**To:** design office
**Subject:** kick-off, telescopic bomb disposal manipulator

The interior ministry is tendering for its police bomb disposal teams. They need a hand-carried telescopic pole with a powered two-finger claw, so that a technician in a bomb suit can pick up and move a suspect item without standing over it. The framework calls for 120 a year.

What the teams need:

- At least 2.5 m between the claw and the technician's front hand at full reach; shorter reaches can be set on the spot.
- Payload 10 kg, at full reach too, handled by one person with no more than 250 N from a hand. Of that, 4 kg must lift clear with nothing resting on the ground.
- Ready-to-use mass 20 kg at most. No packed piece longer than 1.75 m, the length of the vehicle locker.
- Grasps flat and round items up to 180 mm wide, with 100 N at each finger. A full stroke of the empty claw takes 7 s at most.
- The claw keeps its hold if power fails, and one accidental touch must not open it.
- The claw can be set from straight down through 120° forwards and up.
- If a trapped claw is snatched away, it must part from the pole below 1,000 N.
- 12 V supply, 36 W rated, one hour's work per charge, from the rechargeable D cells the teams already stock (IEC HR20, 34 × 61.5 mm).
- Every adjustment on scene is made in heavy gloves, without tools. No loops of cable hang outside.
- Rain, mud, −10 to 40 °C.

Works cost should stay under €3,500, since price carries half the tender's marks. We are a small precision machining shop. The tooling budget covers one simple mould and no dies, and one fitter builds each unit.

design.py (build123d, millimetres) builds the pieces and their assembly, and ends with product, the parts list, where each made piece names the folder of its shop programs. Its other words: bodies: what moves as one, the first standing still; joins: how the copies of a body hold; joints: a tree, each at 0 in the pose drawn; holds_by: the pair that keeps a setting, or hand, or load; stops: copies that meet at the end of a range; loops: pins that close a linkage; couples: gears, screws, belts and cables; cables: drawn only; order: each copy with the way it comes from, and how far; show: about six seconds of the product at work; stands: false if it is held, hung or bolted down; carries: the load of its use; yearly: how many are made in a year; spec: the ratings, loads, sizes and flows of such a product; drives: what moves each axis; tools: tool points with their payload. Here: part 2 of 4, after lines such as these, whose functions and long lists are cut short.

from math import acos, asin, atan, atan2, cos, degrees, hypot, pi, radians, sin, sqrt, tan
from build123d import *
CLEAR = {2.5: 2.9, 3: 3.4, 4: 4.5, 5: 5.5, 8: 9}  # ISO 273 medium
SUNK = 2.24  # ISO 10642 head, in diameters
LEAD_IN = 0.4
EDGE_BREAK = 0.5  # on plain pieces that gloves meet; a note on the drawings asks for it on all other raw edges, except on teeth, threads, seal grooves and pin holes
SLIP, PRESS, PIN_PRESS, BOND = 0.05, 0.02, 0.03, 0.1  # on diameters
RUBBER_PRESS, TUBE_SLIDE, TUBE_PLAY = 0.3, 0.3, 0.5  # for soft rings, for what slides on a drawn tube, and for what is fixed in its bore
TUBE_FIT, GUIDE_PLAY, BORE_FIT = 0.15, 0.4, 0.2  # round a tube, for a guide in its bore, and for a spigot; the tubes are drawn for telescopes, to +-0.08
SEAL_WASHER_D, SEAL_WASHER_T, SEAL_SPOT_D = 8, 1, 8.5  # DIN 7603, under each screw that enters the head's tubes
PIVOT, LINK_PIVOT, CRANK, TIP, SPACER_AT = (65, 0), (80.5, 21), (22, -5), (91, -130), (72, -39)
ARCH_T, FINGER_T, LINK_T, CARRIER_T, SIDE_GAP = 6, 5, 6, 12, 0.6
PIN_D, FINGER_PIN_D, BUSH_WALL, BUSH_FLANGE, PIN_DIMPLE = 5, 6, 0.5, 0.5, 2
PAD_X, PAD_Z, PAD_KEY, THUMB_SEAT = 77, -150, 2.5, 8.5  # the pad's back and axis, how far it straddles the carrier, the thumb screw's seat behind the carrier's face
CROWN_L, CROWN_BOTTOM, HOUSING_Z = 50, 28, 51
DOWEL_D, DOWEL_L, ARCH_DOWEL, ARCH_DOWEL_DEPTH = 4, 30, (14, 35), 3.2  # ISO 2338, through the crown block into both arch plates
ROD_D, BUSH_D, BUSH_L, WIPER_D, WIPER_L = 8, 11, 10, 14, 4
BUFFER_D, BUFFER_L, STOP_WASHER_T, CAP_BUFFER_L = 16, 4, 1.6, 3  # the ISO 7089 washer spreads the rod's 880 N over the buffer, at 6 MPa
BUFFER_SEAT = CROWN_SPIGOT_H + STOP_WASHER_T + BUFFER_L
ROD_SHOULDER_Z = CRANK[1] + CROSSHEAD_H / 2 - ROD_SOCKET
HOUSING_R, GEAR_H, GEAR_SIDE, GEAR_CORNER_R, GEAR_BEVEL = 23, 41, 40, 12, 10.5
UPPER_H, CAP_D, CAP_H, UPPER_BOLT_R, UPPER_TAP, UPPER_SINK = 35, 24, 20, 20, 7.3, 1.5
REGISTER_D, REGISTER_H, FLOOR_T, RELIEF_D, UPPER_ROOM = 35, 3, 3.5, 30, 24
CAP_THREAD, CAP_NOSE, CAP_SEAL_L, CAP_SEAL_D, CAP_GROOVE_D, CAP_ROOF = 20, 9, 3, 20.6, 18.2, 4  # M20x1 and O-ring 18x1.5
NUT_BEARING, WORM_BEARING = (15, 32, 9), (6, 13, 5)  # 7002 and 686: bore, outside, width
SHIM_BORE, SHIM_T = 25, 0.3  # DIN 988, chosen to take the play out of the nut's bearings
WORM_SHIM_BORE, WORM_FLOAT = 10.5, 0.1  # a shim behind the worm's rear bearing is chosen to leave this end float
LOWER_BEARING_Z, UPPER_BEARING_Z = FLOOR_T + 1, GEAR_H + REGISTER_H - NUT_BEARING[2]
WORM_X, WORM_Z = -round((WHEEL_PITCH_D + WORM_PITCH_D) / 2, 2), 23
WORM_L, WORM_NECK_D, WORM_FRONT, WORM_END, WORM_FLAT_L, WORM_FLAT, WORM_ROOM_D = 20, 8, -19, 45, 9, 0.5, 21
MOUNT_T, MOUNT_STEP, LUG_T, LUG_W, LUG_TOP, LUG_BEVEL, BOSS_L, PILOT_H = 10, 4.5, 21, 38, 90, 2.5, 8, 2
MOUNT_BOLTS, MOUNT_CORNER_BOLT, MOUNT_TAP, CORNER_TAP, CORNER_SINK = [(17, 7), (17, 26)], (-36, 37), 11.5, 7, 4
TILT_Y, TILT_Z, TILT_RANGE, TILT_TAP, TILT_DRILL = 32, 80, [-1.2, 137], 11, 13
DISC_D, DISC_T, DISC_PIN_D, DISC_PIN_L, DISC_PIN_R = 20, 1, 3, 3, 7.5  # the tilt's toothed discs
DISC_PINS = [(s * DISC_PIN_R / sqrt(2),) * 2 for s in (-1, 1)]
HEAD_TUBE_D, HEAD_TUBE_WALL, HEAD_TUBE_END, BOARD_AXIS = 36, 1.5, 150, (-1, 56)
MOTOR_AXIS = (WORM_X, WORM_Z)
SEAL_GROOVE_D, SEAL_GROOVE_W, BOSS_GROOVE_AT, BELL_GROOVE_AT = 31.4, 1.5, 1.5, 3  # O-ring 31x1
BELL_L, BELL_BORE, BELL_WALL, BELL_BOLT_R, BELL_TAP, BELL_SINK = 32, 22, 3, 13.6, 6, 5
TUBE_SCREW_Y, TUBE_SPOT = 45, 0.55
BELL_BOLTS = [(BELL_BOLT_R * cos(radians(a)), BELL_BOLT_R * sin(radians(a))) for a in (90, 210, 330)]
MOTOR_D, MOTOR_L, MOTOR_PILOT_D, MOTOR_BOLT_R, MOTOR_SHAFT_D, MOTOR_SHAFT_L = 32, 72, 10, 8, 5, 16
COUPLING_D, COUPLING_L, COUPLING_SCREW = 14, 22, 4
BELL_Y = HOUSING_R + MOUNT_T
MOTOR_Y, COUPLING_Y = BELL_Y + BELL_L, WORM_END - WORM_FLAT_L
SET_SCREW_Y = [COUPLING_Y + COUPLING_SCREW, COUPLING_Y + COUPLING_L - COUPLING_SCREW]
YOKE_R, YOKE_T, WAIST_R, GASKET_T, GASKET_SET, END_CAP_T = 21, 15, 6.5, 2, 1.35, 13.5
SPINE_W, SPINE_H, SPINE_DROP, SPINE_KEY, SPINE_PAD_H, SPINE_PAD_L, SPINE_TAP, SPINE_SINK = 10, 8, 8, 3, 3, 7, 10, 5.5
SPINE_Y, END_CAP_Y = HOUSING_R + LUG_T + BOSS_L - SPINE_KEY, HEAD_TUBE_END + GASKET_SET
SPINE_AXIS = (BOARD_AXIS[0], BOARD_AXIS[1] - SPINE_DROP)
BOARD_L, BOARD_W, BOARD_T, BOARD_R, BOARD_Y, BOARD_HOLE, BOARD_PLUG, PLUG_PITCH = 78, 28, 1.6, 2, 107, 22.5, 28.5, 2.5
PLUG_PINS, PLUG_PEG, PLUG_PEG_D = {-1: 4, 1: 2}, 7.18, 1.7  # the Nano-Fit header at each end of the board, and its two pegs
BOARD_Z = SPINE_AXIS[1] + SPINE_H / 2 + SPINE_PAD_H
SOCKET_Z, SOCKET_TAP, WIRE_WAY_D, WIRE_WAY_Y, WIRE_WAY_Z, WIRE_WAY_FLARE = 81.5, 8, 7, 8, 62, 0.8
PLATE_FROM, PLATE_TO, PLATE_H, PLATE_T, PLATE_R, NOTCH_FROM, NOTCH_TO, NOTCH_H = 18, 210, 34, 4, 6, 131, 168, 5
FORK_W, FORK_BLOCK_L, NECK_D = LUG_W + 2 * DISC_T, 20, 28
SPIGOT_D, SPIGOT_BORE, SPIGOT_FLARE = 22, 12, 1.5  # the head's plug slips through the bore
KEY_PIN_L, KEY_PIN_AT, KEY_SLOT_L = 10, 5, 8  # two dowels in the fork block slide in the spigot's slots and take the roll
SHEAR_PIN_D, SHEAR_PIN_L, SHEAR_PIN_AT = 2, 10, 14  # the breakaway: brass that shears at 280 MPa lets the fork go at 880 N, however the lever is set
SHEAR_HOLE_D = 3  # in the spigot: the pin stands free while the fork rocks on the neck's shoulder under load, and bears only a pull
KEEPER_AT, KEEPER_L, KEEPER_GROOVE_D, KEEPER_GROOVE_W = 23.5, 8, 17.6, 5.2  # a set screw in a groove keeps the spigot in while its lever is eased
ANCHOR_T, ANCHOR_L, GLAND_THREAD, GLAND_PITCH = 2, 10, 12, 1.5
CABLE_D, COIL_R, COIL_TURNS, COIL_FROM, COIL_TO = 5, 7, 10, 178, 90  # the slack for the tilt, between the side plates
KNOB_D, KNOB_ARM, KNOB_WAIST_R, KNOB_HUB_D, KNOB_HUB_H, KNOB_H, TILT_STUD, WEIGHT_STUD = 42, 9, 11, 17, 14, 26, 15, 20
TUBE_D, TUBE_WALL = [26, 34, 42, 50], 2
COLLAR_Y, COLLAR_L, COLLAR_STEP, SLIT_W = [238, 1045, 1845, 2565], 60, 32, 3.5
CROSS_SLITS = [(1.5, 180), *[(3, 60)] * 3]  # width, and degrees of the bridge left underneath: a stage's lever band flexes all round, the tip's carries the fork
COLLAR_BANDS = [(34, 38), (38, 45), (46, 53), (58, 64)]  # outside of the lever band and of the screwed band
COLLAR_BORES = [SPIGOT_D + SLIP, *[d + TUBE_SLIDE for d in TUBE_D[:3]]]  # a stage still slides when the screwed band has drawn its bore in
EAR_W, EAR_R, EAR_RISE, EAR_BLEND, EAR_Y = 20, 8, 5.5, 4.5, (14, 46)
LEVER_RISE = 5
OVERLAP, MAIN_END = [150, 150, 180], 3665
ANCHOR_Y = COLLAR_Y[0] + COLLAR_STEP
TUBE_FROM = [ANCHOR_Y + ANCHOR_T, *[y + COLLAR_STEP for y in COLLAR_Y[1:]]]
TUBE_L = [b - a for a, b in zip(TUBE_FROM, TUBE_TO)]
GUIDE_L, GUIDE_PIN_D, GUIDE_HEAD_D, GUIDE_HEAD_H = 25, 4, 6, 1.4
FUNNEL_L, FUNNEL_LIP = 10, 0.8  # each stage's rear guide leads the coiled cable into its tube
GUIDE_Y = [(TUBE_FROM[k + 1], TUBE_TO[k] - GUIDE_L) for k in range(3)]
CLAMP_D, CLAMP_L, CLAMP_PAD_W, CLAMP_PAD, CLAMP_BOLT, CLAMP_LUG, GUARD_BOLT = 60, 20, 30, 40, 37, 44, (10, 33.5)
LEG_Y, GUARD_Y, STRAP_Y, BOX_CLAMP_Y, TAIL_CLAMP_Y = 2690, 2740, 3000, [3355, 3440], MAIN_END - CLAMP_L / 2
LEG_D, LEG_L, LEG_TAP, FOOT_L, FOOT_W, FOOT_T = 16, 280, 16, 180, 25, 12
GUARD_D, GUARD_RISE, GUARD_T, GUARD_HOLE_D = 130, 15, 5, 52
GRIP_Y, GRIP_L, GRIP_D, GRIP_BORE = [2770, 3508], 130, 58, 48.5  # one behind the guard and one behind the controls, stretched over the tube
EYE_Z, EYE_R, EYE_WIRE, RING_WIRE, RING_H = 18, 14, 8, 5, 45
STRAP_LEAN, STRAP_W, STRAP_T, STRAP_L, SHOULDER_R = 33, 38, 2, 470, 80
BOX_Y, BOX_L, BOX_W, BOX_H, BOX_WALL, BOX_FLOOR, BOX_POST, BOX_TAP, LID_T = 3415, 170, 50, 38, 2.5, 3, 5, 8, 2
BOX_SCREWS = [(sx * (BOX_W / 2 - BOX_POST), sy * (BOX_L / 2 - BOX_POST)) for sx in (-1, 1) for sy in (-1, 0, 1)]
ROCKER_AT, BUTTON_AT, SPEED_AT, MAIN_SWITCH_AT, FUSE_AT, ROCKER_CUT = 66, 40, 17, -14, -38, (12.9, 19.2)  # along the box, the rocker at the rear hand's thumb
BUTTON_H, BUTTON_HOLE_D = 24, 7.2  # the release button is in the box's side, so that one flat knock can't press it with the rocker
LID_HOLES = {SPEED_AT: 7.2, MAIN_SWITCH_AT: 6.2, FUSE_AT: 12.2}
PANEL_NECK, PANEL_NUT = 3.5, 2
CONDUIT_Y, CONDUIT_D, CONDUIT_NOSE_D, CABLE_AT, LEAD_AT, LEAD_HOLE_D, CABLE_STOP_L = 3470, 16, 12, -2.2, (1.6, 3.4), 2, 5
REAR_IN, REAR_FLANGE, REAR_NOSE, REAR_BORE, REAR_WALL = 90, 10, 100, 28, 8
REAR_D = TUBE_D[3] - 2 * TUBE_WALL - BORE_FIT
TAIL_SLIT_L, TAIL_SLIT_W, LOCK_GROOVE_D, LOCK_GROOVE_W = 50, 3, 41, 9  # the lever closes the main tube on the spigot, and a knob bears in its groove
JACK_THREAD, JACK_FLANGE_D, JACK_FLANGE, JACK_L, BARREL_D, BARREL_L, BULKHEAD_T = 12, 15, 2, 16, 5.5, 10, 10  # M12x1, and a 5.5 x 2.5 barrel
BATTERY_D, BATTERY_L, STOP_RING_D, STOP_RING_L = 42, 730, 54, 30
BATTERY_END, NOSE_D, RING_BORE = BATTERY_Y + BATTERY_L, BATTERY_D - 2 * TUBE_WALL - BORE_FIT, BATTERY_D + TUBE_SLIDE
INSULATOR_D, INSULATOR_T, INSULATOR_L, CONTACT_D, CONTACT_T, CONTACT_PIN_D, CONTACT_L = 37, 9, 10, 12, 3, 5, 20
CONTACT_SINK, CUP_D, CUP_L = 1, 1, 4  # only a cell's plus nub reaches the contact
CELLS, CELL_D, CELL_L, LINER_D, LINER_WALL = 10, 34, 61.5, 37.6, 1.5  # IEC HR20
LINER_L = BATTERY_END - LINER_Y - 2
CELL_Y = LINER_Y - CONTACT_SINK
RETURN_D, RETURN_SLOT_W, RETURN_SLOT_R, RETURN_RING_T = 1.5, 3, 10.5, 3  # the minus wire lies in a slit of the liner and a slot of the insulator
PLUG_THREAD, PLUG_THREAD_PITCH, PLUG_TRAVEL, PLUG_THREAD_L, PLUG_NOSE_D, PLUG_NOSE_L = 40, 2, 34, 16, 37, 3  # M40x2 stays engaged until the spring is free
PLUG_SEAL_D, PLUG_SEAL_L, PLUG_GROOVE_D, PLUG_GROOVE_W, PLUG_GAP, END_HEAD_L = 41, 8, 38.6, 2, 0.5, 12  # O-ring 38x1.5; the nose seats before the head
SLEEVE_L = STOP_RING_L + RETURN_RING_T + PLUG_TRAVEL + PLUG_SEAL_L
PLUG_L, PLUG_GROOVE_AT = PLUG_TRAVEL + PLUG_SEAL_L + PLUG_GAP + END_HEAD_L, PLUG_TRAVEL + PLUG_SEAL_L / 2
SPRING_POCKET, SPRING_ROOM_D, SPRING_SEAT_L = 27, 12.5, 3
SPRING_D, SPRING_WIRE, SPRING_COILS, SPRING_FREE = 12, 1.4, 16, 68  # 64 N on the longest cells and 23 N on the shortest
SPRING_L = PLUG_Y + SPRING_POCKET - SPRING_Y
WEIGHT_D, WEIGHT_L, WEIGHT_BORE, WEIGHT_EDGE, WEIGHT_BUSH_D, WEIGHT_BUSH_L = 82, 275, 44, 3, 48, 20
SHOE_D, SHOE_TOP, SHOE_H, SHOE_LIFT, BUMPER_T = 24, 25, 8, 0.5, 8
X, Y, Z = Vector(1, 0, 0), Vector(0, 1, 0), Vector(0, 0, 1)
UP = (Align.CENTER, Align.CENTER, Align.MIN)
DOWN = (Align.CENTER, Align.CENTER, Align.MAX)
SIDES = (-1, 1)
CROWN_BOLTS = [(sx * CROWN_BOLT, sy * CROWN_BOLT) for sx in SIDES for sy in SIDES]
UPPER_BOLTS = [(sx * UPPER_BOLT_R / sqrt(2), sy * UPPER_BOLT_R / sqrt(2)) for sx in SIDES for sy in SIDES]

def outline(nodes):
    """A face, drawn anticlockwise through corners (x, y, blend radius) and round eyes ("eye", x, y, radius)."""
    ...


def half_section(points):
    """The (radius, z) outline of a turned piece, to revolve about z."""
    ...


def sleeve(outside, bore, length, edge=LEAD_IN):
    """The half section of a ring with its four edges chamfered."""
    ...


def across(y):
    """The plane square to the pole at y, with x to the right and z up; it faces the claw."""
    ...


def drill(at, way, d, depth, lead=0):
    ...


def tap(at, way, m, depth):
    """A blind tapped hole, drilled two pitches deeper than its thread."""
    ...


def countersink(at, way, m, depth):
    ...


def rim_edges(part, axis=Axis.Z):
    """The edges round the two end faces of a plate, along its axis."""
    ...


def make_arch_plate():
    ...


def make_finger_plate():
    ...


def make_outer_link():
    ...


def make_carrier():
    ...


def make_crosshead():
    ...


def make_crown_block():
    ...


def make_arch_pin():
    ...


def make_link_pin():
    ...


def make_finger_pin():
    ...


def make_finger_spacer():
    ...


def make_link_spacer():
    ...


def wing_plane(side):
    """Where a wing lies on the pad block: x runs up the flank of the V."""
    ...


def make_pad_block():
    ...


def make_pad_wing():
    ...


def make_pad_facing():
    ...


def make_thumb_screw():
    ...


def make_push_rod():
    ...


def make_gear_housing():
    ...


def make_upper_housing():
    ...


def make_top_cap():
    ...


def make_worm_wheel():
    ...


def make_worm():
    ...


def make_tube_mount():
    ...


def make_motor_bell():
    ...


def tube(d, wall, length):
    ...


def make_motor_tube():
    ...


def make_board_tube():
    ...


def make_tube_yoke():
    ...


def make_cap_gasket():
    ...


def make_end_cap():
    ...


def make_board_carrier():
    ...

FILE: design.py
def make_driver_board():
    with BuildPart() as board:
        with BuildSketch():
            RectangleRounded(BOARD_L, BOARD_W, BOARD_R)
            with Locations(*[(s * BOARD_HOLE, 0) for s in SIDES]):
                Circle(1.6, mode=Mode.SUBTRACT)
            with Locations(*[(end * (BOARD_PLUG + PLUG_PEG), s * (pins - 1) * PLUG_PITCH / 2) for end, pins in PLUG_PINS.items() for s in SIDES]):
                Circle(PLUG_PEG_D / 2, mode=Mode.SUBTRACT)
        extrude(amount=BOARD_T)
    return board.part


# ---- Fork
def make_side_plate():
    h, front, rear, a, b = PLATE_H / 2, PLATE_FROM - TILT_Y, PLATE_TO - TILT_Y, NOTCH_FROM - TILT_Y, NOTCH_TO - TILT_Y
    with BuildPart() as plate:  # the notch clears the end cap
        extrude(outline([(front, -h, PLATE_R), (a, -h, 1), (a, NOTCH_H - h, 2), (b, NOTCH_H - h, 2), (b, -h, 1), (rear, -h, 0), (rear, h, 0), (front, h, PLATE_R)]), PLATE_T)
        drill((0, 0, 0), Z, 8 + 2 * SLIP, PLATE_T)
        for x, y in DISC_PINS:
            drill((x, y, 0), Z, DISC_PIN_D + BOND, PLATE_T)
    return plate.part


def make_fork_block():
    with BuildPart() as block:
        Box(FORK_W, PLATE_H, FORK_BLOCK_L, align=UP)
        drill((0, 0, FORK_BLOCK_L), -Z, SPIGOT_D, FORK_BLOCK_L, LEAD_IN)
        drill((0, -PLATE_H / 2, KEY_PIN_AT), Y, DOWEL_D - PRESS, PLATE_H)
        drill((0, -PLATE_H / 2, SHEAR_PIN_AT), Y, SHEAR_PIN_D + PIN_PRESS, PLATE_H / 2)
    return block.part


SPIGOT_NECK = COLLAR_Y[0] - PLATE_TO
SPIGOT_END = SPIGOT_NECK + COLLAR_STEP - 1
KEEPER_GROOVE = [SPIGOT_NECK + KEEPER_AT + s * KEEPER_GROOVE_W / 2 for s in SIDES]


def spigot_section():
    r, n, b, g, c, f = (SPIGOT_D - SLIP) / 2, NECK_D / 2, SPIGOT_BORE / 2, KEEPER_GROOVE_D / 2, LEAD_IN, SPIGOT_FLARE
    g0, g1 = KEEPER_GROOVE
    return half_section([(b + f, -FORK_BLOCK_L), (r - c, -FORK_BLOCK_L), (r, c - FORK_BLOCK_L), (r, 0), (n, 0), (n, SPIGOT_NECK), (r, SPIGOT_NECK), (r, g0), (g, g0), (g, g1), (r, g1),
                         (r, SPIGOT_END - 1), (r - 1, SPIGOT_END), (b + f, SPIGOT_END), (b, SPIGOT_END - f), (b, f - FORK_BLOCK_L)])


def make_fork_spigot():
    with BuildPart() as spigot:
        revolve(spigot_section(), Axis.Z)
        with Locations((0, 0, -FORK_BLOCK_L)):
            Box(DOWEL_D + SLIP, SPIGOT_D, KEY_SLOT_L, align=UP, mode=Mode.SUBTRACT)
        drill((0, -SPIGOT_D / 2, SHEAR_PIN_AT - FORK_BLOCK_L), Y, SHEAR_HOLE_D, SPIGOT_D / 2)
    return spigot.part


def make_cable_anchor():
    f, n, b, c = (TUBE_D[0] - TUBE_SLIDE) / 2, (TUBE_D[0] - 2 * TUBE_WALL - TUBE_PLAY) / 2, GLAND_THREAD / 2, LEAD_IN
    with BuildPart() as anchor:  # holds the M12x1.5 gland; its flange is trapped in the tip collar, so the cable stays when the fork breaks away
        revolve(half_section([(b, 0), (f, 0), (f, ANCHOR_T), (n, ANCHOR_T), (n, ANCHOR_L - c), (n - c, ANCHOR_L), (b, ANCHOR_L)]), Axis.Z)
    return anchor.part


# ---- Pole
def lugged_ring(d, top):
    """A ring with a lug that rises to top."""
    with BuildSketch() as ring:
        Circle(d / 2)
        Rectangle(EAR_W, top, align=(Align.CENTER, Align.MIN))
        fillet([v for v in ring.vertices() if abs(abs(v.X) - EAR_W / 2) < 0.01 and v.Y < top - 1], EAR_BLEND)
    return ring.sketch


def ear_height(k):
    return COLLAR_BANDS[k][1] / 2 + EAR_RISE


def collar_band(k, band):
    return across(band * COLLAR_L / 2) * lugged_ring(COLLAR_BANDS[k][band], ear_height(k) + EAR_R + 1)


def ear_cut(k):
    """What is cut off a collar's lugs to leave two round ears."""
    floor, top, ears = COLLAR_BANDS[k][1] / 2 + 0.5, ear_height(k) + EAR_R, []
    for y in EAR_Y:
        ears += [(y - EAR_R, floor, EAR_BLEND), (y - EAR_R, top, EAR_R), (y + EAR_R, top, EAR_R), (y + EAR_R, floor, EAR_BLEND)]
    return Plane.YZ * outline([(-EAR_R, floor, 0), *ears, (COLLAR_L + EAR_R, floor, 0), (COLLAR_L + EAR_R, top + EAR_R, 0), (-EAR_R, top + EAR_R, 0)])


def collar(k):
    """A split collar: its rear band is screwed tight on the outer tube, and a lever closes its front band on the inner one."""
    half, z = COLLAR_L / 2, ear_height(k)
    sky, r, (slit, bridge) = z + 2 * EAR_R, COLLAR_BANDS[k][1] / 2, CROSS_SLITS[k]
    drop = r * tan(radians(90 - bridge / 2))
    with BuildPart() as band:
        for n in (0, 1):
            extrude(collar_band(k, n), -half)
        extrude(ear_cut(k), EAR_W, both=True, mode=Mode.SUBTRACT)
        drill((0, 0, 0), Y, COLLAR_BORES[k], COLLAR_L, LEAD_IN)
        drill((0, COLLAR_L, 0), -Y, TUBE_D[k] + SLIP, COLLAR_L - COLLAR_STEP, LEAD_IN)
        with Locations((0, half, 0)):
            Box(SLIT_W, COLLAR_L, sky, align=UP, mode=Mode.SUBTRACT)
        with BuildSketch(across(half)):
            Polygon((0, 0), (r, -drop), (r, sky), (-r, sky), (-r, -drop), align=None)
        extrude(amount=slit, mode=Mode.SUBTRACT)
        for y in EAR_Y:
            drill((-EAR_W / 2, y, z), X, CLEAR[5], EAR_W / 2)
            drill((0, y, z), X, 5, EAR_W / 2)
    return band.part


def make_tip_collar():
    with BuildPart() as band:
        add(collar(0))
        drill((0, KEEPER_AT, 0), X, 5, COLLAR_BANDS[0][0])
    return band.part


def make_front_collar():
    return collar(1)


def make_middle_collar():
    return collar(2)


def make_main_collar():
    return collar(3)


def guide_pin_places(k):
    return [y + GUIDE_L / 2 - TUBE_FROM[k] for y in GUIDE_Y[k]]


def stage_tube(k):
    with BuildPart() as stage:
        tube(TUBE_D[k], TUBE_WALL, TUBE_L[k])
        for z in guide_pin_places(k):
            drill((-TUBE_D[k] / 2, 0, z), X, GUIDE_PIN_D, TUBE_D[k])
    return stage.part


def make_front_tube():
    return stage_tube(0)


def make_middle_tube():
    return stage_tube(1)


def make_rear_tube():
    return stage_tube(2)


def make_main_tube():
    r = TUBE_D[3] / 2
    with BuildPart() as main:
        tube(TUBE_D[3], TUBE_WALL, TUBE_L[3])
        drill((0, -r, CONDUIT_Y - TUBE_FROM[3]), Y, CONDUIT_NOSE_D, r)
        drill((0, -r, TAIL_CLAMP_Y - TUBE_FROM[3]), Y, CLEAR[8], r)
        with BuildSketch(Plane.XZ):  # the slit lies underneath, and drains the tube
            with Locations((0, TUBE_L[3])):
                SlotOverall(2 * TAIL_SLIT_L, TAIL_SLIT_W, rotation=90)
        extrude(amount=-r, mode=Mode.SUBTRACT)
    return main.part


def guide_d(k):
    return TUBE_D[k + 1] - 2 * TUBE_WALL - GUIDE_PLAY


def funnel_section(k):
    r, b, throat, c, end = guide_d(k) / 2, (TUBE_D[k] + TUBE_FIT) / 2, TUBE_D[k] / 2 - TUBE_WALL, LEAD_IN, GUIDE_L + FUNNEL_L
    return half_section([(b + c, 0), (r - c, 0), (r, c), (r, end), (r - FUNNEL_LIP, end), (throat, GUIDE_L + 1.5), (throat, GUIDE_L), (b, GUIDE_L), (b, c)])


def guide(k, funnel=False):
    with BuildPart() as ring:
        revolve(funnel_section(k) if funnel else sleeve(guide_d(k), TUBE_D[k] + TUBE_FIT, GUIDE_L), Axis.Z)
        drill((-guide_d(k) / 2, 0, GUIDE_L / 2), X, GUIDE_HEAD_D + BOND, guide_d(k))
    return ring.part


def make_front_guide():
    return guide(0)


def make_middle_guide():
    return guide(1)


def make_rear_guide():
    return guide(2)


def make_front_funnel():
    return guide(0, funnel=True)


def make_middle_funnel():
    return guide(1, funnel=True)


def make_rear_funnel():
    return guide(2, funnel=True)


def make_guide_pin():
    r, h, c = (GUIDE_PIN_D + PIN_PRESS) / 2, GUIDE_HEAD_D / 2, 0.3
    with BuildPart() as pin:  # the head keys the guide, and keeps the pin from dropping into the tube
        revolve(half_section([(0, -TUBE_WALL), (r - c, -TUBE_WALL), (r, c - TUBE_WALL), (r, 0), (h, 0), (h, GUIDE_HEAD_H - c), (h - c, GUIDE_HEAD_H), (0, GUIDE_HEAD_H)]), Axis.Z)
    return pin.part


# ---- Operator's end
def clamp_outline():
    with BuildSketch(Plane.XZ) as side:
        Circle(CLAMP_D / 2)
        with Locations((0, CLAMP_PAD / 2)):
            RectangleRounded(CLAMP_PAD_W, CLAMP_PAD, 2)
        with Locations((0, -CLAMP_LUG / 2)):
            RectangleRounded(EAR_W, CLAMP_LUG, 2)
        fillet([v for v in side.vertices() if abs(hypot(v.X, v.Y) - CLAMP_D / 2) < 0.01 and abs(v.Y) > 1], EAR_BLEND)
    return side.sketch


def make_tube_clamp():
    with BuildPart() as clamp:
        extrude(clamp_outline(), CLAMP_L / 2, both=True)
        chamfer(rim_edges(clamp.part, Axis.Y), EDGE_BREAK)
        for s in SIDES:
            drill((0, s * CLAMP_L / 2, 0), Y * -s, TUBE_D[3] + SLIP, CLAMP_L, LEAD_IN)
            tap((s * GUARD_BOLT[0], -CLAMP_L / 2, GUARD_BOLT[1]), Y, 4, CLAMP_L / 2)
        Box(SLIT_W, CLAMP_L, CLAMP_LUG, align=DOWN, mode=Mode.SUBTRACT)
        drill((-EAR_W / 2, 0, -CLAMP_BOLT), X, CLEAR[5], EAR_W / 2)
        drill((0, 0, -CLAMP_BOLT), X, 5, EAR_W / 2)
        drill((0, 0, 0), Z, 8, CLAMP_PAD)
    return clamp.part


def make_leg():
    with BuildPart() as leg:
        Cylinder(LEG_D / 2, LEG_L, align=UP)
        chamfer(leg.edges().filter_by(GeomType.CIRCLE), EDGE_BREAK)
        tap((0, 0, 0), Z, 8, LEG_TAP)
        tap((0, 0, LEG_L), -Z, 8, LEG_TAP)
    return leg.part


def make_foot():
    with BuildPart() as foot:
        Box(FOOT_L, FOOT_W, FOOT_T, align=UP)
        chamfer(foot.edges(), EDGE_BREAK)
        countersink((0, 0, 0), Z, 8, FOOT_T)
    return foot.part


def make_hand_guard():
    with BuildPart() as guard:
        with BuildSketch():
            with Locations((0, GUARD_RISE)):
                Circle(GUARD_D / 2)
            Circle(GUARD_HOLE_D / 2, mode=Mode.SUBTRACT)
            with Locations(*[(s * GUARD_BOLT[0], GUARD_BOLT[1]) for s in SIDES]):
                Circle(CLEAR[4] / 2, mode=Mode.SUBTRACT)
        extrude(amount=GUARD_T)
        chamfer(rim_edges(guard.part), EDGE_BREAK)
    return guard.part


def box_hollow():
    """The room in the control box; its corners and the middles of its sides stay as posts for the lid's screws."""
    w, l, post = BOX_W / 2 - BOX_WALL, BOX_L / 2 - BOX_WALL, 3 * BOX_POST
    side = [(w - post, -l, 7), (w, post - l, 7), (w, -post, 7), (w - post / 2, -BOX_POST, 3), (w - post / 2, BOX_POST, 3), (w, post, 7), (w, l - post, 7), (w - post, l, 7)]
    return outline([(s * x, s * y, blend) for s in (1, -1) for x, y, blend in side])


def make_control_box():
    with BuildPart() as box:
        with BuildSketch():
            RectangleRounded(BOX_W, BOX_L, BOX_POST)
        extrude(amount=BOX_H)
        chamfer(box.faces().sort_by(Axis.Z)[0].edges(), EDGE_BREAK)
        extrude(Pos(0, 0, BOX_FLOOR) * box_hollow(), BOX_H, mode=Mode.SUBTRACT)
        for x, y in BOX_SCREWS:
            tap((x, y, BOX_H), -Z, 3, BOX_TAP)
        for y in BOX_CLAMP_Y:
            drill((0, y - BOX_Y, 0), Z, CLEAR[8], BOX_FLOOR)
        drill((0, CONDUIT_Y - BOX_Y, 0), Z, CONDUIT_NOSE_D, BOX_FLOOR)
        drill((-BOX_W / 2, BUTTON_AT, BUTTON_H), X, BUTTON_HOLE_D, BOX_WALL)
    return box.part


def make_lid_gasket():
    with BuildPart() as gasket:
        with BuildSketch():
            RectangleRounded(BOX_W, BOX_L, BOX_POST)
            add(box_hollow(), mode=Mode.SUBTRACT)
            with Locations(*BOX_SCREWS):
                Circle(CLEAR[3] / 2, mode=Mode.SUBTRACT)
        extrude(amount=GASKET_T)
    return gasket.part


def make_box_lid():
    with BuildPart() as lid:
        with BuildSketch():
            RectangleRounded(BOX_W, BOX_L, BOX_POST)
            with Locations(*BOX_SCREWS):
                Circle(CLEAR[3] / 2, mode=Mode.SUBTRACT)
            with Locations((0, ROCKER_AT)):
                Rectangle(*ROCKER_CUT, mode=Mode.SUBTRACT)
            for y, d in LID_HOLES.items():
                with Locations((0, y)):
                    Circle(d / 2, mode=Mode.SUBTRACT)
        extrude(amount=LID_T)
    return lid.part


def make_cable_bush():
    r, n, h, c = CONDUIT_D / 2, (CONDUIT_NOSE_D - BOND) / 2, CLAMP_PAD - TUBE_D[3] / 2, 0.3
    top = h + BOX_FLOOR
    with BuildPart() as bush:  # a hole for the coiled cable, whose crimped stop bears on the top, and one for each battery lead
        revolve(half_section([(0, -TUBE_WALL), (n - c, -TUBE_WALL), (n, c - TUBE_WALL), (n, 0), (r, 0), (r, h), (n, h), (n, top - c), (n - c, top), (0, top)]), Axis.Z)
        drill((0, CABLE_AT, -TUBE_WALL), Z, CABLE_D + BOND, top + TUBE_WALL, LEAD_IN)
        for s in SIDES:
            drill((s * LEAD_AT[0], LEAD_AT[1], -TUBE_WALL), Z, LEAD_HOLE_D, top + TUBE_WALL)
    return bush.part


LOCK_GROOVE = [TAIL_CLAMP_Y - MAIN_END + s * LOCK_GROOVE_W / 2 for s in SIDES]


def make_bulkhead():
    with BuildPart() as wall:  # bonded in the main tube with the battery tube in place, which lines up its plug
        revolve(sleeve(REAR_D, JACK_THREAD, BULKHEAD_T), Axis.Z)
    return wall.part


def make_rear_spigot():
    a, g, f, n, b, j, end = REAR_D / 2, LOCK_GROOVE_D / 2, STOP_RING_D / 2, NOSE_D / 2, REAR_BORE / 2, JACK_THREAD / 2, REAR_FLANGE + REAR_NOSE
    g0, g1 = LOCK_GROOVE
    with BuildPart() as spigot:  # bonded and screwed in the battery tube, which it closes
        revolve(half_section([(j, -REAR_IN), (a - 1, -REAR_IN), (a, 1 - REAR_IN), (a, g0), (g, g0), (g, g1), (a, g1), (a, 0), (f - 0.8, 0), (f, 0.8), (f, REAR_FLANGE), (n, REAR_FLANGE),
                              (n, end - 1), (n - 1, end), (b + LEAD_IN, end), (b, end - LEAD_IN), (b, REAR_WALL - REAR_IN), (j, REAR_WALL - REAR_IN)]), Axis.Z)
        drill((0, -n, REAR_FLANGE + STOP_RING_L / 2), Y, 5, 2 * n)
    return spigot.part


def insulator_section():
    r, p, b, c = INSULATOR_D / 2, (REAR_BORE - BOND) / 2, CONTACT_PIN_D / 2, LEAD_IN
    return half_section([(b, -INSULATOR_L), (p - c, -INSULATOR_L), (p, c - INSULATOR_L), (p, 0), (r, 0), (r, INSULATOR_T - c), (r - c, INSULATOR_T), (b, INSULATOR_T)])


def make_insulator():
    with BuildPart() as plug:
        revolve(insulator_section(), Axis.Z)
        drill((0, 0, INSULATOR_T), -Z, CONTACT_D + 0.5, CONTACT_T + CONTACT_SINK, LEAD_IN)
        with Locations((RETURN_SLOT_R, 0, -INSULATOR_L)):
            Box(INSULATOR_D, RETURN_SLOT_W, INSULATOR_L + INSULATOR_T, align=(Align.MIN, Align.CENTER, Align.MIN), mode=Mode.SUBTRACT)
    return plug.part


def make_contact_stud():
    r, p, c = CONTACT_D / 2, (CONTACT_PIN_D - BOND) / 2, LEAD_IN
    with BuildPart() as stud:
        revolve(half_section([(0, -CONTACT_L), (p - c, -CONTACT_L), (p, c - CONTACT_L), (p, 0), (r, 0), (r, CONTACT_T - c), (r - c, CONTACT_T), (0, CONTACT_T)]), Axis.Z)
        drill((0, 0, -CONTACT_L), Z, CUP_D, CUP_L)  # solder cup
    return stud.part


def make_battery_tube():
    with BuildPart() as holder:
        tube(BATTERY_D, TUBE_WALL, BATTERY_L)
        drill((0, -BATTERY_D / 2, STOP_RING_L / 2), Y, CLEAR[5], BATTERY_D)
    return holder.part


def make_cell_liner():
    with BuildPart() as liner:
        tube(LINER_D, LINER_WALL, LINER_L)
        Box(LINER_D, RETURN_SLOT_W, LINER_L, align=(Align.MIN, Align.CENTER, Align.MIN), mode=Mode.SUBTRACT)
    return liner.part


def make_stop_ring():
    with BuildPart() as ring:
        revolve(sleeve(STOP_RING_D, RING_BORE, STOP_RING_L, 0.8), Axis.Z)
        drill((0, -STOP_RING_D / 2, STOP_RING_L / 2), Y, CLEAR[5], STOP_RING_D)
    return ring.part


def make_return_ring():
    with BuildPart() as ring:  # the minus wire is soldered to its front, and the plug is screwed against its back
        revolve(sleeve(BATTERY_D, LINER_D - 2 * LINER_WALL, RETURN_RING_T, 0.2), Axis.Z)
    return ring.part


def make_plug_sleeve():
    r, b, t, s, c, seat = STOP_RING_D / 2, RING_BORE / 2, PLUG_THREAD / 2, PLUG_SEAL_D / 2, 0.8, STOP_RING_L + RETURN_RING_T
    with BuildPart() as end:  # also the counterweight's rear stop
        revolve(half_section([(b + c, 0), (r - c, 0), (r, c), (r, SLEEVE_L - c), (r - c, SLEEVE_L), (s + c, SLEEVE_L), (s, SLEEVE_L - 2 * c), (s, seat + PLUG_TRAVEL),
                              (t, seat + PLUG_TRAVEL), (t, seat), (b, seat), (b, c)]), Axis.Z)
    return end.part


def make_battery_plug():
    n, t, l, g, r, c = PLUG_NOSE_D / 2, PLUG_THREAD / 2, (PLUG_SEAL_D - 2 * SLIP) / 2, PLUG_GROOVE_D / 2, STOP_RING_D / 2, LEAD_IN
    s, w, waist, land, top = SPRING_D / 2 - 2 * PRESS, SPRING_ROOM_D / 2, PLUG_NOSE_L + PLUG_THREAD_L, PLUG_TRAVEL + 1, PLUG_L - END_HEAD_L
    g0, g1 = [PLUG_GROOVE_AT + side * PLUG_GROOVE_W / 2 for side in SIDES]
    with BuildPart() as plug:  # the head is knurled; the pocket guides the spring, and its narrow end grips the last coil
        revolve(half_section([(0, SPRING_POCKET), (s, SPRING_POCKET), (s, SPRING_POCKET - SPRING_SEAT_L), (w, SPRING_POCKET - SPRING_SEAT_L - 1), (w, c), (w + c, 0), (n, 0),
                              (n, PLUG_NOSE_L), (t, PLUG_NOSE_L + t - n), (t, waist), (n, waist), (n, land), (l, land), (l, g0), (g, g0), (g, g1), (l, g1), (l, top),
                              (r, top), (r, PLUG_L - 2), (r - 2, PLUG_L), (0, PLUG_L)]), Axis.Z)
    return plug.part


def make_cell_spring():
    with BuildPart() as spring:
        tube(SPRING_D, SPRING_WIRE, SPRING_L)
    return spring.part

def make_counterweight():
    r, b, s, e, l = WEIGHT_D / 2, WEIGHT_BORE / 2, WEIGHT_BUSH_D / 2, WEIGHT_EDGE, WEIGHT_L
    with BuildPart() as weight:
        revolve(half_section([(s + 0.5, 0), (r - e, 0), (r, e), (r, l - e), (r - e, l), (s + 0.5, l), (s, l - 0.5), (s, l - WEIGHT_BUSH_L), (b, l - WEIGHT_BUSH_L),
                              (b, WEIGHT_BUSH_L), (s, WEIGHT_BUSH_L), (s, 0.5)]), Axis.Z)
        drill((0, -r, l / 2), Y, 8, r)
        drill((0, r, l / 2), -Y, SHOE_D, r + SHOE_TOP + SHOE_LIFT)  # the shoe goes in from below
    return weight.part


def make_weight_shoe():
    with BuildPart() as shoe:  # spreads the knob's force over the battery tube, whose axis is y
        with Locations((0, 0, SHOE_TOP)):
            Cylinder((SHOE_D - TUBE_SLIDE) / 2, SHOE_H, align=DOWN)
        Cylinder(BATTERY_D / 2, SHOE_D, rotation=(90, 0, 0), mode=Mode.SUBTRACT)
    return shoe.part


def make_weight_bush():
    with BuildPart() as bush:
        revolve(sleeve(WEIGHT_BUSH_D + 4 * PRESS, BATTERY_D + TUBE_SLIDE, WEIGHT_BUSH_L, 0.6), Axis.Z)
    return bush.part


# ---- Bought parts
def turned(points):
    with BuildPart() as part:
        revolve(half_section(points), Axis.Z)
    return part.part


def ring(outside, bore, length):
    return turned([(bore / 2, 0), (outside / 2, 0), (outside / 2, length), (bore / 2, length)])


def screw(kind, m, length):
    """ISO 4762 cap, ISO 7380 button, ISO 10642 countersunk or ISO 4026 set screw."""
    r, key = m / 2, {2.5: 2, 3: 2.5, 4: 3, 5: 4, 8: 6}[m] if kind == "cap" else {3: 2, 4: 2.5, 5: 3, 8: 5}[m]
    shank = [(0, -length), (0.77 * r, -length), (r, 0.23 * r - length)]
    with BuildPart() as part:
        if kind == "cap":
            head, top = {2.5: 4.5, 3: 5.5, 4: 7, 5: 8.5}[m] / 2, m
            revolve(half_section([*shank, (r, 0), (head, 0), (head, 0.9 * m), (head - 0.1 * m, m), (0, m)]), Axis.Z)
        elif kind == "button":
            head, top = {3: 5.7, 4: 7.6, 5: 9.5, 8: 14}[m] / 2, 0.55 * m
            with BuildSketch(Plane.XZ):
                with BuildLine():
                    Polyline((0.4 * m, top), (0, top), *shank, (r, 0), (head, 0), (head, 0.15 * top))
                    RadiusArc((head, 0.15 * top), (0.4 * m, top), -1.1 * m)
                make_face()
            revolve(axis=Axis.Z)
        elif kind == "sunk":
            top = 0
            revolve(half_section([*shank, (r, r - SUNK * r), (SUNK * r, 0), (0, 0)]), Axis.Z)
        else:
            top, key = 0, r
            revolve(half_section([*shank, (r, 0), (0, 0)]), Axis.Z)
        with BuildSketch(Plane.XY.offset(top)):
            RegularPolygon(key / 2, 6, major_radius=False)
        extrude(amount=-0.45 * m, mode=Mode.SUBTRACT)
    return part.part


def hexagon(flats, start, length):
    with BuildSketch(Plane.XY.offset(start)) as section:
        RegularPolygon(flats / 2, 6, major_radius=False)
    extrude(section.sketch, length)


def lock_nut():
    with BuildPart() as nut:
        hexagon(10, 0, 5.2)
        revolve(half_section([(0, 5.2), (4.7, 5.2), (4, 7), (0, 7)]), Axis.Z)
        drill((0, 0, 0), Z, 6, 7)
    return nut.part


def dowel(d, length):
    r, c = d / 2, d / 10
    return turned([(0, 0), (r - c, 0), (r, c), (r, length - c), (r - c, length), (0, length)])


def flanged_bush(pin, length):
    b, r = pin / 2 + 0.035, pin / 2 + BUSH_WALL + PRESS
    return turned([(b, -length), (r, -length), (r, 0), (pin / 2 + 2.5, 0), (pin / 2 + 2.5, BUSH_FLANGE), (b, BUSH_FLANGE)])


def o_ring(bore, cord):
    with BuildPart() as seal:
        Torus((bore + cord) / 2, cord / 2)
    return seal.part


def motor_case():
    with BuildPart() as case:
        Cylinder(MOTOR_D / 2, MOTOR_L, align=UP)
        Cylinder((MOTOR_PILOT_D - PRESS) / 2, 2, align=DOWN)
        with Locations(*[(s * 10, 0, MOTOR_L) for s in SIDES]):
            Box(0.5, 3, 5, align=UP)
        drill((0, 0, -2), Z, MOTOR_SHAFT_D + SLIP, MOTOR_L)
        for s in SIDES:
            drill((0, s * MOTOR_BOLT_R, 0), Z, 3, 5)
    return case.part


def motor_shaft():
    with BuildPart() as shaft:
        with Locations((0, 0, -MOTOR_SHAFT_L)):
            Cylinder(MOTOR_SHAFT_D / 2, MOTOR_SHAFT_L + MOTOR_L - 2.1, align=UP)
            with Locations((MOTOR_SHAFT_D / 2, 0)):
                Box(2 * WORM_FLAT, MOTOR_SHAFT_D, 12, align=UP, mode=Mode.SUBTRACT)
    return shaft.part


def coupling():
    with BuildPart() as part:  # two hubs and their spider as one body
        Cylinder(COUPLING_D / 2, COUPLING_L, align=UP)
        drill((0, 0, 0), Z, WORM_BEARING[0] + PRESS, WORM_FLAT_L + 1, 0.3)
        drill((0, 0, COUPLING_L), -Z, MOTOR_SHAFT_D + PRESS, WORM_FLAT_L + 1, 0.3)
        for y in SET_SCREW_Y:
            drill((0, 0, y - COUPLING_Y), X, 3, COUPLING_D)
    return part.part


def cross_knob(stud):
    with BuildPart() as knob:
        with BuildSketch(Plane.XY.offset(KNOB_HUB_H)):
            a, r = KNOB_ARM / 2, KNOB_D / 2
            arm = [(r, 0.5 - a, 3), (r, a - 0.5, 3), (a + 1.5, a + 1.5, KNOB_WAIST_R)]
            add(outline([(x * cos(t) - y * sin(t), x * sin(t) + y * cos(t), blend) for t in (0, pi / 2, pi, 3 * pi / 2) for x, y, blend in arm]))
        extrude(amount=KNOB_H - KNOB_HUB_H)
        fillet(rim_edges(knob.part), 2.5)
        revolve(half_section([(0, -stud), (3.4, -stud), (4, 0.6 - stud), (4, 0), (KNOB_HUB_D / 2, 0), (KNOB_HUB_D / 2 + 0.5, KNOB_HUB_H + 3), (0, KNOB_HUB_H + 3)]), Axis.Z)
        drill((0, 0, KNOB_H), -Z, 17, 0.8)
    return knob.part


def clamp_lever():
    with BuildPart() as lever:
        revolve(half_section([(0, -EAR_W), (1.9, -EAR_W), (2.5, 0.6 - EAR_W), (2.5, 0), (5, 0), (5, 3), (7.5, 3), (7, 11), (6, 12.5), (0, 12.5)]), Axis.Z)
        for x, z, wide, thick in ((2, 7.5, 13, 8), (20, 12.5, 7, 5), (40, 19, 4.5, 3)):
            with BuildSketch(Plane.YZ.offset(x)):
                with Locations((0, z)):
                    RectangleRounded(wide, thick, thick / 2 - 0.3)
        loft()
        drill((0, 0, 12.5), -Z, 8, 1)
    return lever.part


def toothed_disc():
    with BuildPart() as disc:  # drawn flat, to the middle of its teeth
        Cylinder(DISC_D / 2, DISC_T, align=UP)
        with Locations((-DISC_PIN_R, 0), (DISC_PIN_R, 0)):
            Cylinder(DISC_PIN_D / 2, DISC_PIN_L, align=DOWN)
        drill((0, 0, 0), Z, 8.2, DISC_T)
    return disc.part


def ribbed_plug():
    core, rib = WIRE_WAY_D / 2 - 0.4, WIRE_WAY_D / 2 + RUBBER_PRESS
    return turned([(0, -4), (core, -4), (rib, -2.8), (core, -2.8), (core, -2.2), (rib, -1), (core, -1), (core, 0), (4.5, 0), (4, 0.8), (0, 0.8)])


def jack_half(nose):
    """Either half of the battery tube's coaxial connector, from its panel face; the centre contact is left out"""
    f, t = JACK_FLANGE_D / 2, JACK_THREAD / 2
    return turned([(0, -JACK_L), (3, -JACK_L), (3, 4 - JACK_L), (t, 4 - JACK_L), (t, 0), (f, 0), (f, JACK_FLANGE), *nose])


def gland():
    with BuildPart() as part:
        revolve(half_section([(0, -8), (GLAND_THREAD / 2, -8), (GLAND_THREAD / 2, 5.5), (8.3, 5.5), (8.3, 16), (6, 22), (0, 22)]), Axis.Z)
        hexagon(15, 0, 3.5)
        drill((0, 0, -8), Z, CABLE_D, 30)
    return part.part


def head_socket():
    with BuildPart() as socket:
        revolve(half_section([(0, -6), (4, -6), (4, 0), (3.5, 0), (3.5, 10), (0, 10)]), Axis.Z)
        hexagon(10, 0, 3)
    return socket.part


def eye_bolt():
    with BuildPart() as bolt:
        revolve(half_section([(0, -13), (3.4, -13), (4, -12.4), (4, 0), (10, 0), (10, 3), (5, 7), (0, 7)]), Axis.Z)
        with Locations((0, 0, EYE_Z)):
            Torus(EYE_R, EYE_WIRE / 2, rotation=(90, 0, 0))
    return bolt.part


def strap_ring():
    w, hook = STRAP_W / 2 + 4, (EYE_WIRE + RING_WIRE) / 2 + SLIP
    path = Plane.YZ * outline([("eye", 0, 0, hook), ("eye", w, RING_H - 4, 4), ("eye", -w, RING_H - 4, 4)]).outer_wire()
    with BuildPart() as part:
        with BuildSketch(Plane(path @ 0, z_dir=path % 0)):
            Circle(RING_WIRE / 2)
        sweep(path=path)
    return part.part


def shoulder_strap():
    with BuildPart() as strap:
        with BuildSketch(Plane.XZ):
            seam = 4 * STRAP_T + STRAP_W  # the webs are sewn together this far above the link
            add(outline([("eye", 0, 0, RING_WIRE / 2 + STRAP_T), (STRAP_T, 10, 5), (STRAP_T, seam, 5), ("eye", 0, STRAP_L, SHOULDER_R + STRAP_T), (-STRAP_T, seam, 5), (-STRAP_T, 10, 5)]))
            add(outline([(0, seam, 0), ("eye", 0, STRAP_L, SHOULDER_R)]), mode=Mode.SUBTRACT)
            Circle(RING_WIRE / 2 + SLIP, mode=Mode.SUBTRACT)
        extrude(amount=STRAP_W / 2, both=True)
    return strap.part


def panel_part(body, depth, neck, stem):
    """A switch, potentiometer or fuse holder that a nut holds in the lid or the box's side; a stem of negative length is the bore for a spindle."""
    with BuildPart() as part:
        with Locations((0, 0, -LID_T)):
            Box(*body, depth, align=DOWN)
            Cylinder(neck / 2, LID_T + PANEL_NECK, align=UP)
        with Locations((0, 0, -LID_T - depth)):
            Box(0.7 * body[0], 0.8, 5, align=DOWN)
        if stem[1] > 0:
            Cylinder(stem[0] / 2, stem[1], align=UP)
        else:
            drill((0, 0, stem[1]), Z, stem[0], PANEL_NECK - stem[1])
    return part.part


def panel_nut(neck):
    with BuildPart() as nut:
        hexagon(neck + 3, 0, PANEL_NUT)
        drill((0, 0, 0), Z, neck, PANEL_NUT)
    return nut.part


def rocker_switch():
    with BuildPart() as switch:
        Box(15, 12.7, 11, align=DOWN)
        with BuildSketch(Plane.XZ):  # two spring legs that catch under the lid
            Polygon((7, -11), (9.5, -11), (9.5, -6), (10.1, -LID_T), (9.5, -LID_T), (9.5, -0.5), (8.7, -0.5), (8.7, -10), (7, -10), align=None)
            mirror(about=Plane.YZ)
        extrude(amount=3, both=True)
        Box(7.8, 4.8, 17, align=DOWN)
        Box(21, 15, 2, align=UP)
        with BuildSketch(Plane.XZ):
            Polygon((-8, 2), (8, 2), (8, 5), (0, 3.5), (-8, 5), align=None)
        extrude(amount=5, both=True)
    return switch.part


def on(at, way, x=None):
    """A place whose z points along way."""
    return Location(Plane(at, x_dir=x, z_dir=way))


# ---- Places
POLE_Z = CLAMP_PAD + LEG_L + FOOT_T  # the foot is on the floor
HEAD_Z = POLE_Z - TILT_Z
CLAW_Z = HEAD_Z - HOUSING_Z
POLE, HEAD, CLAW = Pos(0, 0, POLE_Z), Pos(0, 0, HEAD_Z), Pos(0, 0, CLAW_Z)
HANDS = [CLAW, CLAW * Rot(0, 0, 180)]  # the right finger, then the left
FRONT, BACK = Rot(90, 0, 0), Rot(-90, 0, 0)  # z toward the claw, and toward the operator
PADS = [hand * on((PAD_X, 0, PAD_Z), -X, Z) for hand in HANDS]
WINGS = [pad * Location(wing_plane(s)) for pad in PADS for s in SIDES]
CLAMPS = [POLE * Pos(0, LEG_Y, 0) * Rot(0, 180, 0), *[POLE * Pos(0, y, 0) for y in (GUARD_Y, STRAP_Y, *BOX_CLAMP_Y, TAIL_CLAMP_Y)]]
SEALED_SCREWS = [HEAD * on((WORM_X, TUBE_SCREW_Y, WORM_Z - HEAD_TUBE_D / 2 + TUBE_SPOT), -Z), HEAD * on((SPINE_AXIS[0], END_CAP_Y + END_CAP_T, SPINE_AXIS[1]), Y),
                 HEAD * on((SPINE_AXIS[0], HOUSING_R + SPINE_SINK, SPINE_AXIS[1]), -Y)]
FORK_BLOCK_Y = PLATE_TO - FORK_BLOCK_L
PACK_FUSE_Y, PACK_FUSE_L = CELL_Y - CONTACT_T - CONTACT_L, 10
LID_Z = CLAMP_PAD + BOX_H + GASKET_SET + LID_T
BUTTON = POLE * on((BOX_WALL - BOX_W / 2 - LID_T, BOX_Y + BUTTON_AT, CLAMP_PAD + BUTTON_H), -X, Y)  # its body bears on the wall's inside
STRAP = POLE * Pos(0, STRAP_Y, CLAMP_PAD + EYE_Z) * Rot(0, STRAP_LEAN, 0) * Pos(0, 0, EYE_R)


def pole(y):
    return POLE * Pos(0, y, 0) * BACK


def head(axis, y):
    return HEAD * Pos(axis[0], y, axis[1]) * BACK


def lid(y):
    return POLE * Pos(0, BOX_Y + y, LID_Z) * Rot(0, 0, 90)


def claw(points, y):
    """Places at these points of both fingers, on both faces y from the middle, each pointing outward."""
    return [hand * on((x, s * y, z), Y * s) for hand in HANDS for x, z in points for s in SIDES]


if __name__ == "__main__":
    arch_plate, finger_plate, outer_link, carrier = make_arch_plate(), make_finger_plate(), make_outer_link(), make_carrier()
    arch_pin, link_pin, finger_pin, finger_spacer, link_spacer = make_arch_pin(), make_link_pin(), make_finger_pin(), make_finger_spacer(), make_link_spacer()
    pad_block, pad_wing, pad_facing, thumb_screw = make_pad_block(), make_pad_wing(), make_pad_facing(), make_thumb_screw()
    side_plate, guide_pin, tube_clamp, weight_bush = make_side_plate(), make_guide_pin(), make_tube_clamp(), make_weight_bush()
    arch_dowel, key_pin, grip, weight_knob = dowel(DOWEL_D, DOWEL_L), dowel(DOWEL_D, KEY_PIN_L), ring(GRIP_D, GRIP_BORE, GRIP_L), cross_knob(WEIGHT_STUD)
    pivot_bush, link_bush, carrier_bush = flanged_bush(PIN_D, FINGER_T - 0.5), flanged_bush(PIN_D, LINK_T / 2 - 0.1), flanged_bush(FINGER_PIN_D, CARRIER_T / 2 - 0.5)
    tube_seal, tilt_knob, tilt_disc, lever = o_ring(31, 1), cross_knob(TILT_STUD), toothed_disc(), clamp_lever()
    seal_washer, bumper = ring(SEAL_WASHER_D, 4.2, SEAL_WASHER_T), ring(STOP_RING_D, BATTERY_D - 1, BUMPER_T)
    nut_inner, nut_outer = ring(20.4, NUT_BEARING[0], NUT_BEARING[2]), ring(NUT_BEARING[1], 20.9, NUT_BEARING[2])
    worm_inner, worm_outer = ring(8.2, WORM_BEARING[0], WORM_BEARING[2]), ring(WORM_BEARING[1], 8.7, WORM_BEARING[2])
    cell = turned([(0, 0), (4.5, 0), (4.5, 1.5), (CELL_D / 2, 1.5), (CELL_D / 2, CELL_L), (0, CELL_L)])
    cap25x10, cap3x6, cap5x20, set3x4, sunk3x8, sunk3x10 = screw("cap", 2.5, 10), screw("cap", 3, 6), screw("cap", 5, 20), screw("set", 3, 4), screw("sunk", 3, 8), screw("sunk", 3, 10)
    button3x8, cap3x40, button4x8, button4x10 = screw("button", 3, 8), screw("cap", 3, 40), screw("button", 4, 8), screw("button", 4, 10)
    button3x10, button4x12, button5x16, button8x16 = screw("button", 3, 10), screw("button", 4, 12), screw("button", 5, 16), screw("button", 8, 16)
    nut_bearings = [HEAD * Pos(0, 0, z) for z in (LOWER_BEARING_Z, UPPER_BEARING_Z)]
    worm_bearings = [head(MOTOR_AXIS, y) for y in (WORM_FRONT, HOUSING_R - WORM_BEARING[2])]
    cap_z = GEAR_H + UPPER_H
    assembly = Compound(children=[
        pole(TUBE_FROM[3]) * make_main_tube(),  # Main tube-1
        pole(TUBE_FROM[2]) * make_rear_tube(),  # Rear tube-1
        pole(TUBE_FROM[1]) * make_middle_tube(),  # Middle tube-1
        pole(TUBE_FROM[0]) * make_front_tube(),  # Front tube-1
        POLE * Pos(0, COLLAR_Y[3], 0) * make_main_collar(),  # Main collar-1
        POLE * Pos(0, COLLAR_Y[2], 0) * make_middle_collar(),  # Middle collar-1
        POLE * Pos(0, COLLAR_Y[1], 0) * make_front_collar(),  # Front collar-1
        POLE * Pos(0, COLLAR_Y[0], 0) * make_tip_collar(),  # Tip collar-1
        *[POLE * on((-EAR_W / 2, y + EAR_Y[0], ear_height(k)), -X, Y.rotate(Axis.X, LEVER_RISE)) * lever for k, y in enumerate(COLLAR_Y)],  # Clamp lever
        CLAMPS[-1] * on((-EAR_W / 2, 0, -CLAMP_BOLT), -X, Y) * lever,  # Clamp lever-5
        *[POLE * on((-EAR_W / 2, y + EAR_Y[1], ear_height(k)), -X) * cap5x20 for k, y in enumerate(COLLAR_Y)],  # Collar screw
        pole(GUIDE_Y[0][0]) * make_front_guide(),  # Front guide-1
        pole(GUIDE_Y[0][1]) * make_front_funnel(),  # Front funnel-1
        pole(GUIDE_Y[1][0]) * make_middle_guide(),  # Middle guide-1
        pole(GUIDE_Y[1][1]) * make_middle_funnel(),  # Middle funnel-1
        pole(GUIDE_Y[2][0]) * make_rear_guide(),  # Rear guide-1
        pole(GUIDE_Y[2][1]) * make_rear_funnel(),  # Rear funnel-1
        *[POLE * on((s * TUBE_D[k] / 2, y + GUIDE_L / 2, 0), X * s) * guide_pin for k in range(3) for y in GUIDE_Y[k] for s in SIDES],  # Guide pin
        pole(PLATE_TO) * make_fork_spigot(),  # Fork spigot-1
        POLE * on((KEEPER_GROOVE_D / 2 + BOND + KEEPER_L, COLLAR_Y[0] + KEEPER_AT, 0), X) * screw("set", 5, KEEPER_L),  # Keeper screw-1
        pole(FORK_BLOCK_Y) * make_fork_block(),  # Fork block-1
        *[POLE * on((0, FORK_BLOCK_Y + KEY_PIN_AT, s * PLATE_H / 2), Z * -s) * key_pin for s in SIDES],  # Key pin
        POLE * on((0, FORK_BLOCK_Y + SHEAR_PIN_AT, PLATE_H / 2), -Z) * dowel(SHEAR_PIN_D, SHEAR_PIN_L),  # Shear pin-1
        *[POLE * on((x, TILT_Y, 0), X, Y) * side_plate for x in (-FORK_W / 2 - PLATE_T, FORK_W / 2)],  # Side plate
        pole(ANCHOR_Y) * make_cable_anchor(),  # Cable anchor-1
        pole(ANCHOR_Y + ANCHOR_L) * gland(),  # Cable gland-1
        *[POLE * on((s * (FORK_W / 2 + PLATE_T), TILT_Y, 0), X * s, Y) * tilt_knob for s in SIDES],  # Tilt knob
        *[POLE * on((s * (LUG_W / 2 - DISC_T), TILT_Y, 0), X * s, Y + Z) * tilt_disc for s in SIDES],  # Head disc
        *[POLE * on((s * FORK_W / 2, TILT_Y, 0), X * -s, Y + Z) * tilt_disc for s in SIDES],  # Fork disc
        HEAD * make_gear_housing(),  # Gear housing-1
        HEAD * Pos(0, 0, GEAR_H) * make_upper_housing(),  # Upper housing-1
        *[HEAD * Pos(x, y, cap_z - UPPER_SINK) * cap3x40 for x, y in UPPER_BOLTS],  # Housing screw
        HEAD * Pos(0, 0, cap_z) * make_top_cap(),  # Top cap-1
        HEAD * Pos(0, 0, cap_z - CAP_SEAL_L / 2) * o_ring(18, 1.5),  # Cap seal-1
        HEAD * Pos(0, 0, cap_z + CAP_H - CAP_ROOF - CAP_BUFFER_L) * dowel(BUSH_D + RUBBER_PRESS, CAP_BUFFER_L),  # Cap buffer-1
        HEAD * Pos(0, 0, -BUFFER_SEAT) * ring(BUFFER_D, ROD_D + 0.5, BUFFER_L),  # Stop buffer-1
        HEAD * Pos(0, 0, BUFFER_L - BUFFER_SEAT) * ring(BUFFER_D, 8.4, STOP_WASHER_T),  # Stop washer-1
        HEAD * Pos(0, 0, WORM_Z) * make_worm_wheel(),  # Worm wheel-1
        *[place * nut_inner for place in nut_bearings],  # Nut bearing inner
        *[place * nut_outer for place in nut_bearings],  # Nut bearing outer
        HEAD * Pos(0, 0, GEAR_H + REGISTER_H) * ring(REGISTER_D - BOND, SHIM_BORE, SHIM_T),  # Bearing shim-1
        head(MOTOR_AXIS, 0) * make_worm(),  # Worm-1
        *[place * worm_inner for place in worm_bearings],  # Worm bearing inner
        *[place * worm_outer for place in worm_bearings],  # Worm bearing outer
        head(MOTOR_AXIS, HOUSING_R + WORM_FLOAT) * ring(WORM_BEARING[1] - BOND, WORM_SHIM_BORE, SHIM_T),  # Worm shim-1
        HEAD * Pos(0, HOUSING_R, 0) * make_tube_mount(),  # Tube mount-1
        *[HEAD * on((x, BELL_Y, z), Y) * cap5x20 for x, z in MOUNT_BOLTS],  # Mount screw
        HEAD * on((MOUNT_CORNER_BOLT[0], BELL_Y - CORNER_SINK, MOUNT_CORNER_BOLT[1]), Y) * screw("cap", 3, 12),  # Corner screw-1
        head(MOTOR_AXIS, BELL_Y) * make_motor_bell(),  # Motor bell-1
        *[HEAD * on((WORM_X + x, HOUSING_R + BELL_SINK, WORM_Z + z), -Y) * cap25x10 for x, z in BELL_BOLTS],  # Bell screw
        head(MOTOR_AXIS, MOTOR_Y) * motor_case(),  # Motor-1
        head(MOTOR_AXIS, MOTOR_Y) * motor_shaft(),  # Motor shaft-1
        *[HEAD * on((WORM_X, MOTOR_Y - BELL_WALL, WORM_Z + s * MOTOR_BOLT_R), -Y) * cap3x6 for s in SIDES],  # Motor screw
        head(MOTOR_AXIS, COUPLING_Y) * coupling(),  # Coupling-1
        *[HEAD * on((WORM_X + d / 2 - WORM_FLAT + 4, y, WORM_Z), X) * set3x4 for y, d in zip(SET_SCREW_Y, (WORM_BEARING[0], MOTOR_SHAFT_D))],  # Set screw
        head(MOTOR_AXIS, BELL_Y + BELL_GROOVE_AT + SEAL_GROOVE_W / 2) * tube_seal,  # Tube seal-1
        head(BOARD_AXIS, HOUSING_R + LUG_T + BOSS_GROOVE_AT + SEAL_GROOVE_W / 2) * tube_seal,  # Tube seal-2
        head(MOTOR_AXIS, BELL_Y) * make_motor_tube(),  # Motor tube-1
        head(BOARD_AXIS, HOUSING_R + LUG_T) * make_board_tube(),  # Board tube-1
        *[seat * seal_washer for seat in SEALED_SCREWS],  # Sealing washer
        SEALED_SCREWS[0] * Pos(0, 0, SEAL_WASHER_T) * button4x8,  # Tube screw-1
        HEAD * Pos(WORM_X, HEAD_TUBE_END, WORM_Z) * FRONT * make_tube_yoke(),  # Tube yoke-1
        HEAD * Pos(WORM_X, HEAD_TUBE_END + GASKET_T, WORM_Z) * FRONT * make_cap_gasket(),  # Cap gasket-1
        HEAD * Pos(WORM_X, END_CAP_Y, WORM_Z) * FRONT * make_end_cap(),  # End cap-1
        SEALED_SCREWS[1] * Pos(0, 0, SEAL_WASHER_T) * button4x12,  # End cap screw-1
        HEAD * Pos(SPINE_AXIS[0], SPINE_Y, SPINE_AXIS[1]) * make_board_carrier(),  # Board carrier-1
        SEALED_SCREWS[2] * Pos(0, 0, SEAL_WASHER_T) * screw("cap", 4, 30),  # Carrier screw-1
        HEAD * Pos(BOARD_AXIS[0], BOARD_Y, BOARD_Z) * Rot(0, 0, 90) * make_driver_board(),  # Driver board-1
        *[HEAD * Pos(BOARD_AXIS[0], BOARD_Y + s * BOARD_HOLE, BOARD_Z + BOARD_T) * button3x8 for s in SIDES],  # Board screw
        HEAD * on((0, HOUSING_R + LUG_T, SOCKET_Z), Y, X) * head_socket(),  # Head socket-1
        HEAD * on((0, HOUSING_R + LUG_T + 3, SOCKET_Z), Y) * turned([(3.5, 0), (4.7, 0), (4.7, 16), (3, 27), (0, 27), (0, 7), (3.5, 7)]),  # Head plug-1
        HEAD * Pos(0, HOUSING_R + WIRE_WAY_Y, LUG_TOP) * ribbed_plug(),  # Sealing plug-1
        HEAD * make_crown_block(),  # Crown block-1
        *[HEAD * Pos(x, y, FLOOR_T) * sunk3x10 for x, y in CROWN_BOLTS],  # Crown screw
        HEAD * Pos(0, 0, -BUFFER_SEAT - BUSH_L) * ring(BUSH_D + PIN_PRESS, ROD_D + 0.03, BUSH_L),  # Rod bush-1
        CLAW * Pos(0, 0, CROWN_BOTTOM) * turned([(ROD_D / 2, 0), (WIPER_D / 2, 0), ((WIPER_D + RUBBER_PRESS) / 2, 1), ((WIPER_D + RUBBER_PRESS) / 2, WIPER_L), (ROD_D / 2 + 1, WIPER_L), (ROD_D / 2, 1)]),  # Rod wiper-1
        CLAW * Pos(0, 0, ROD_SHOULDER_Z) * make_push_rod(),  # Push rod-1
        CLAW * Pos(0, 0, CRANK[1]) * FRONT * make_crosshead(),  # Crosshead-1
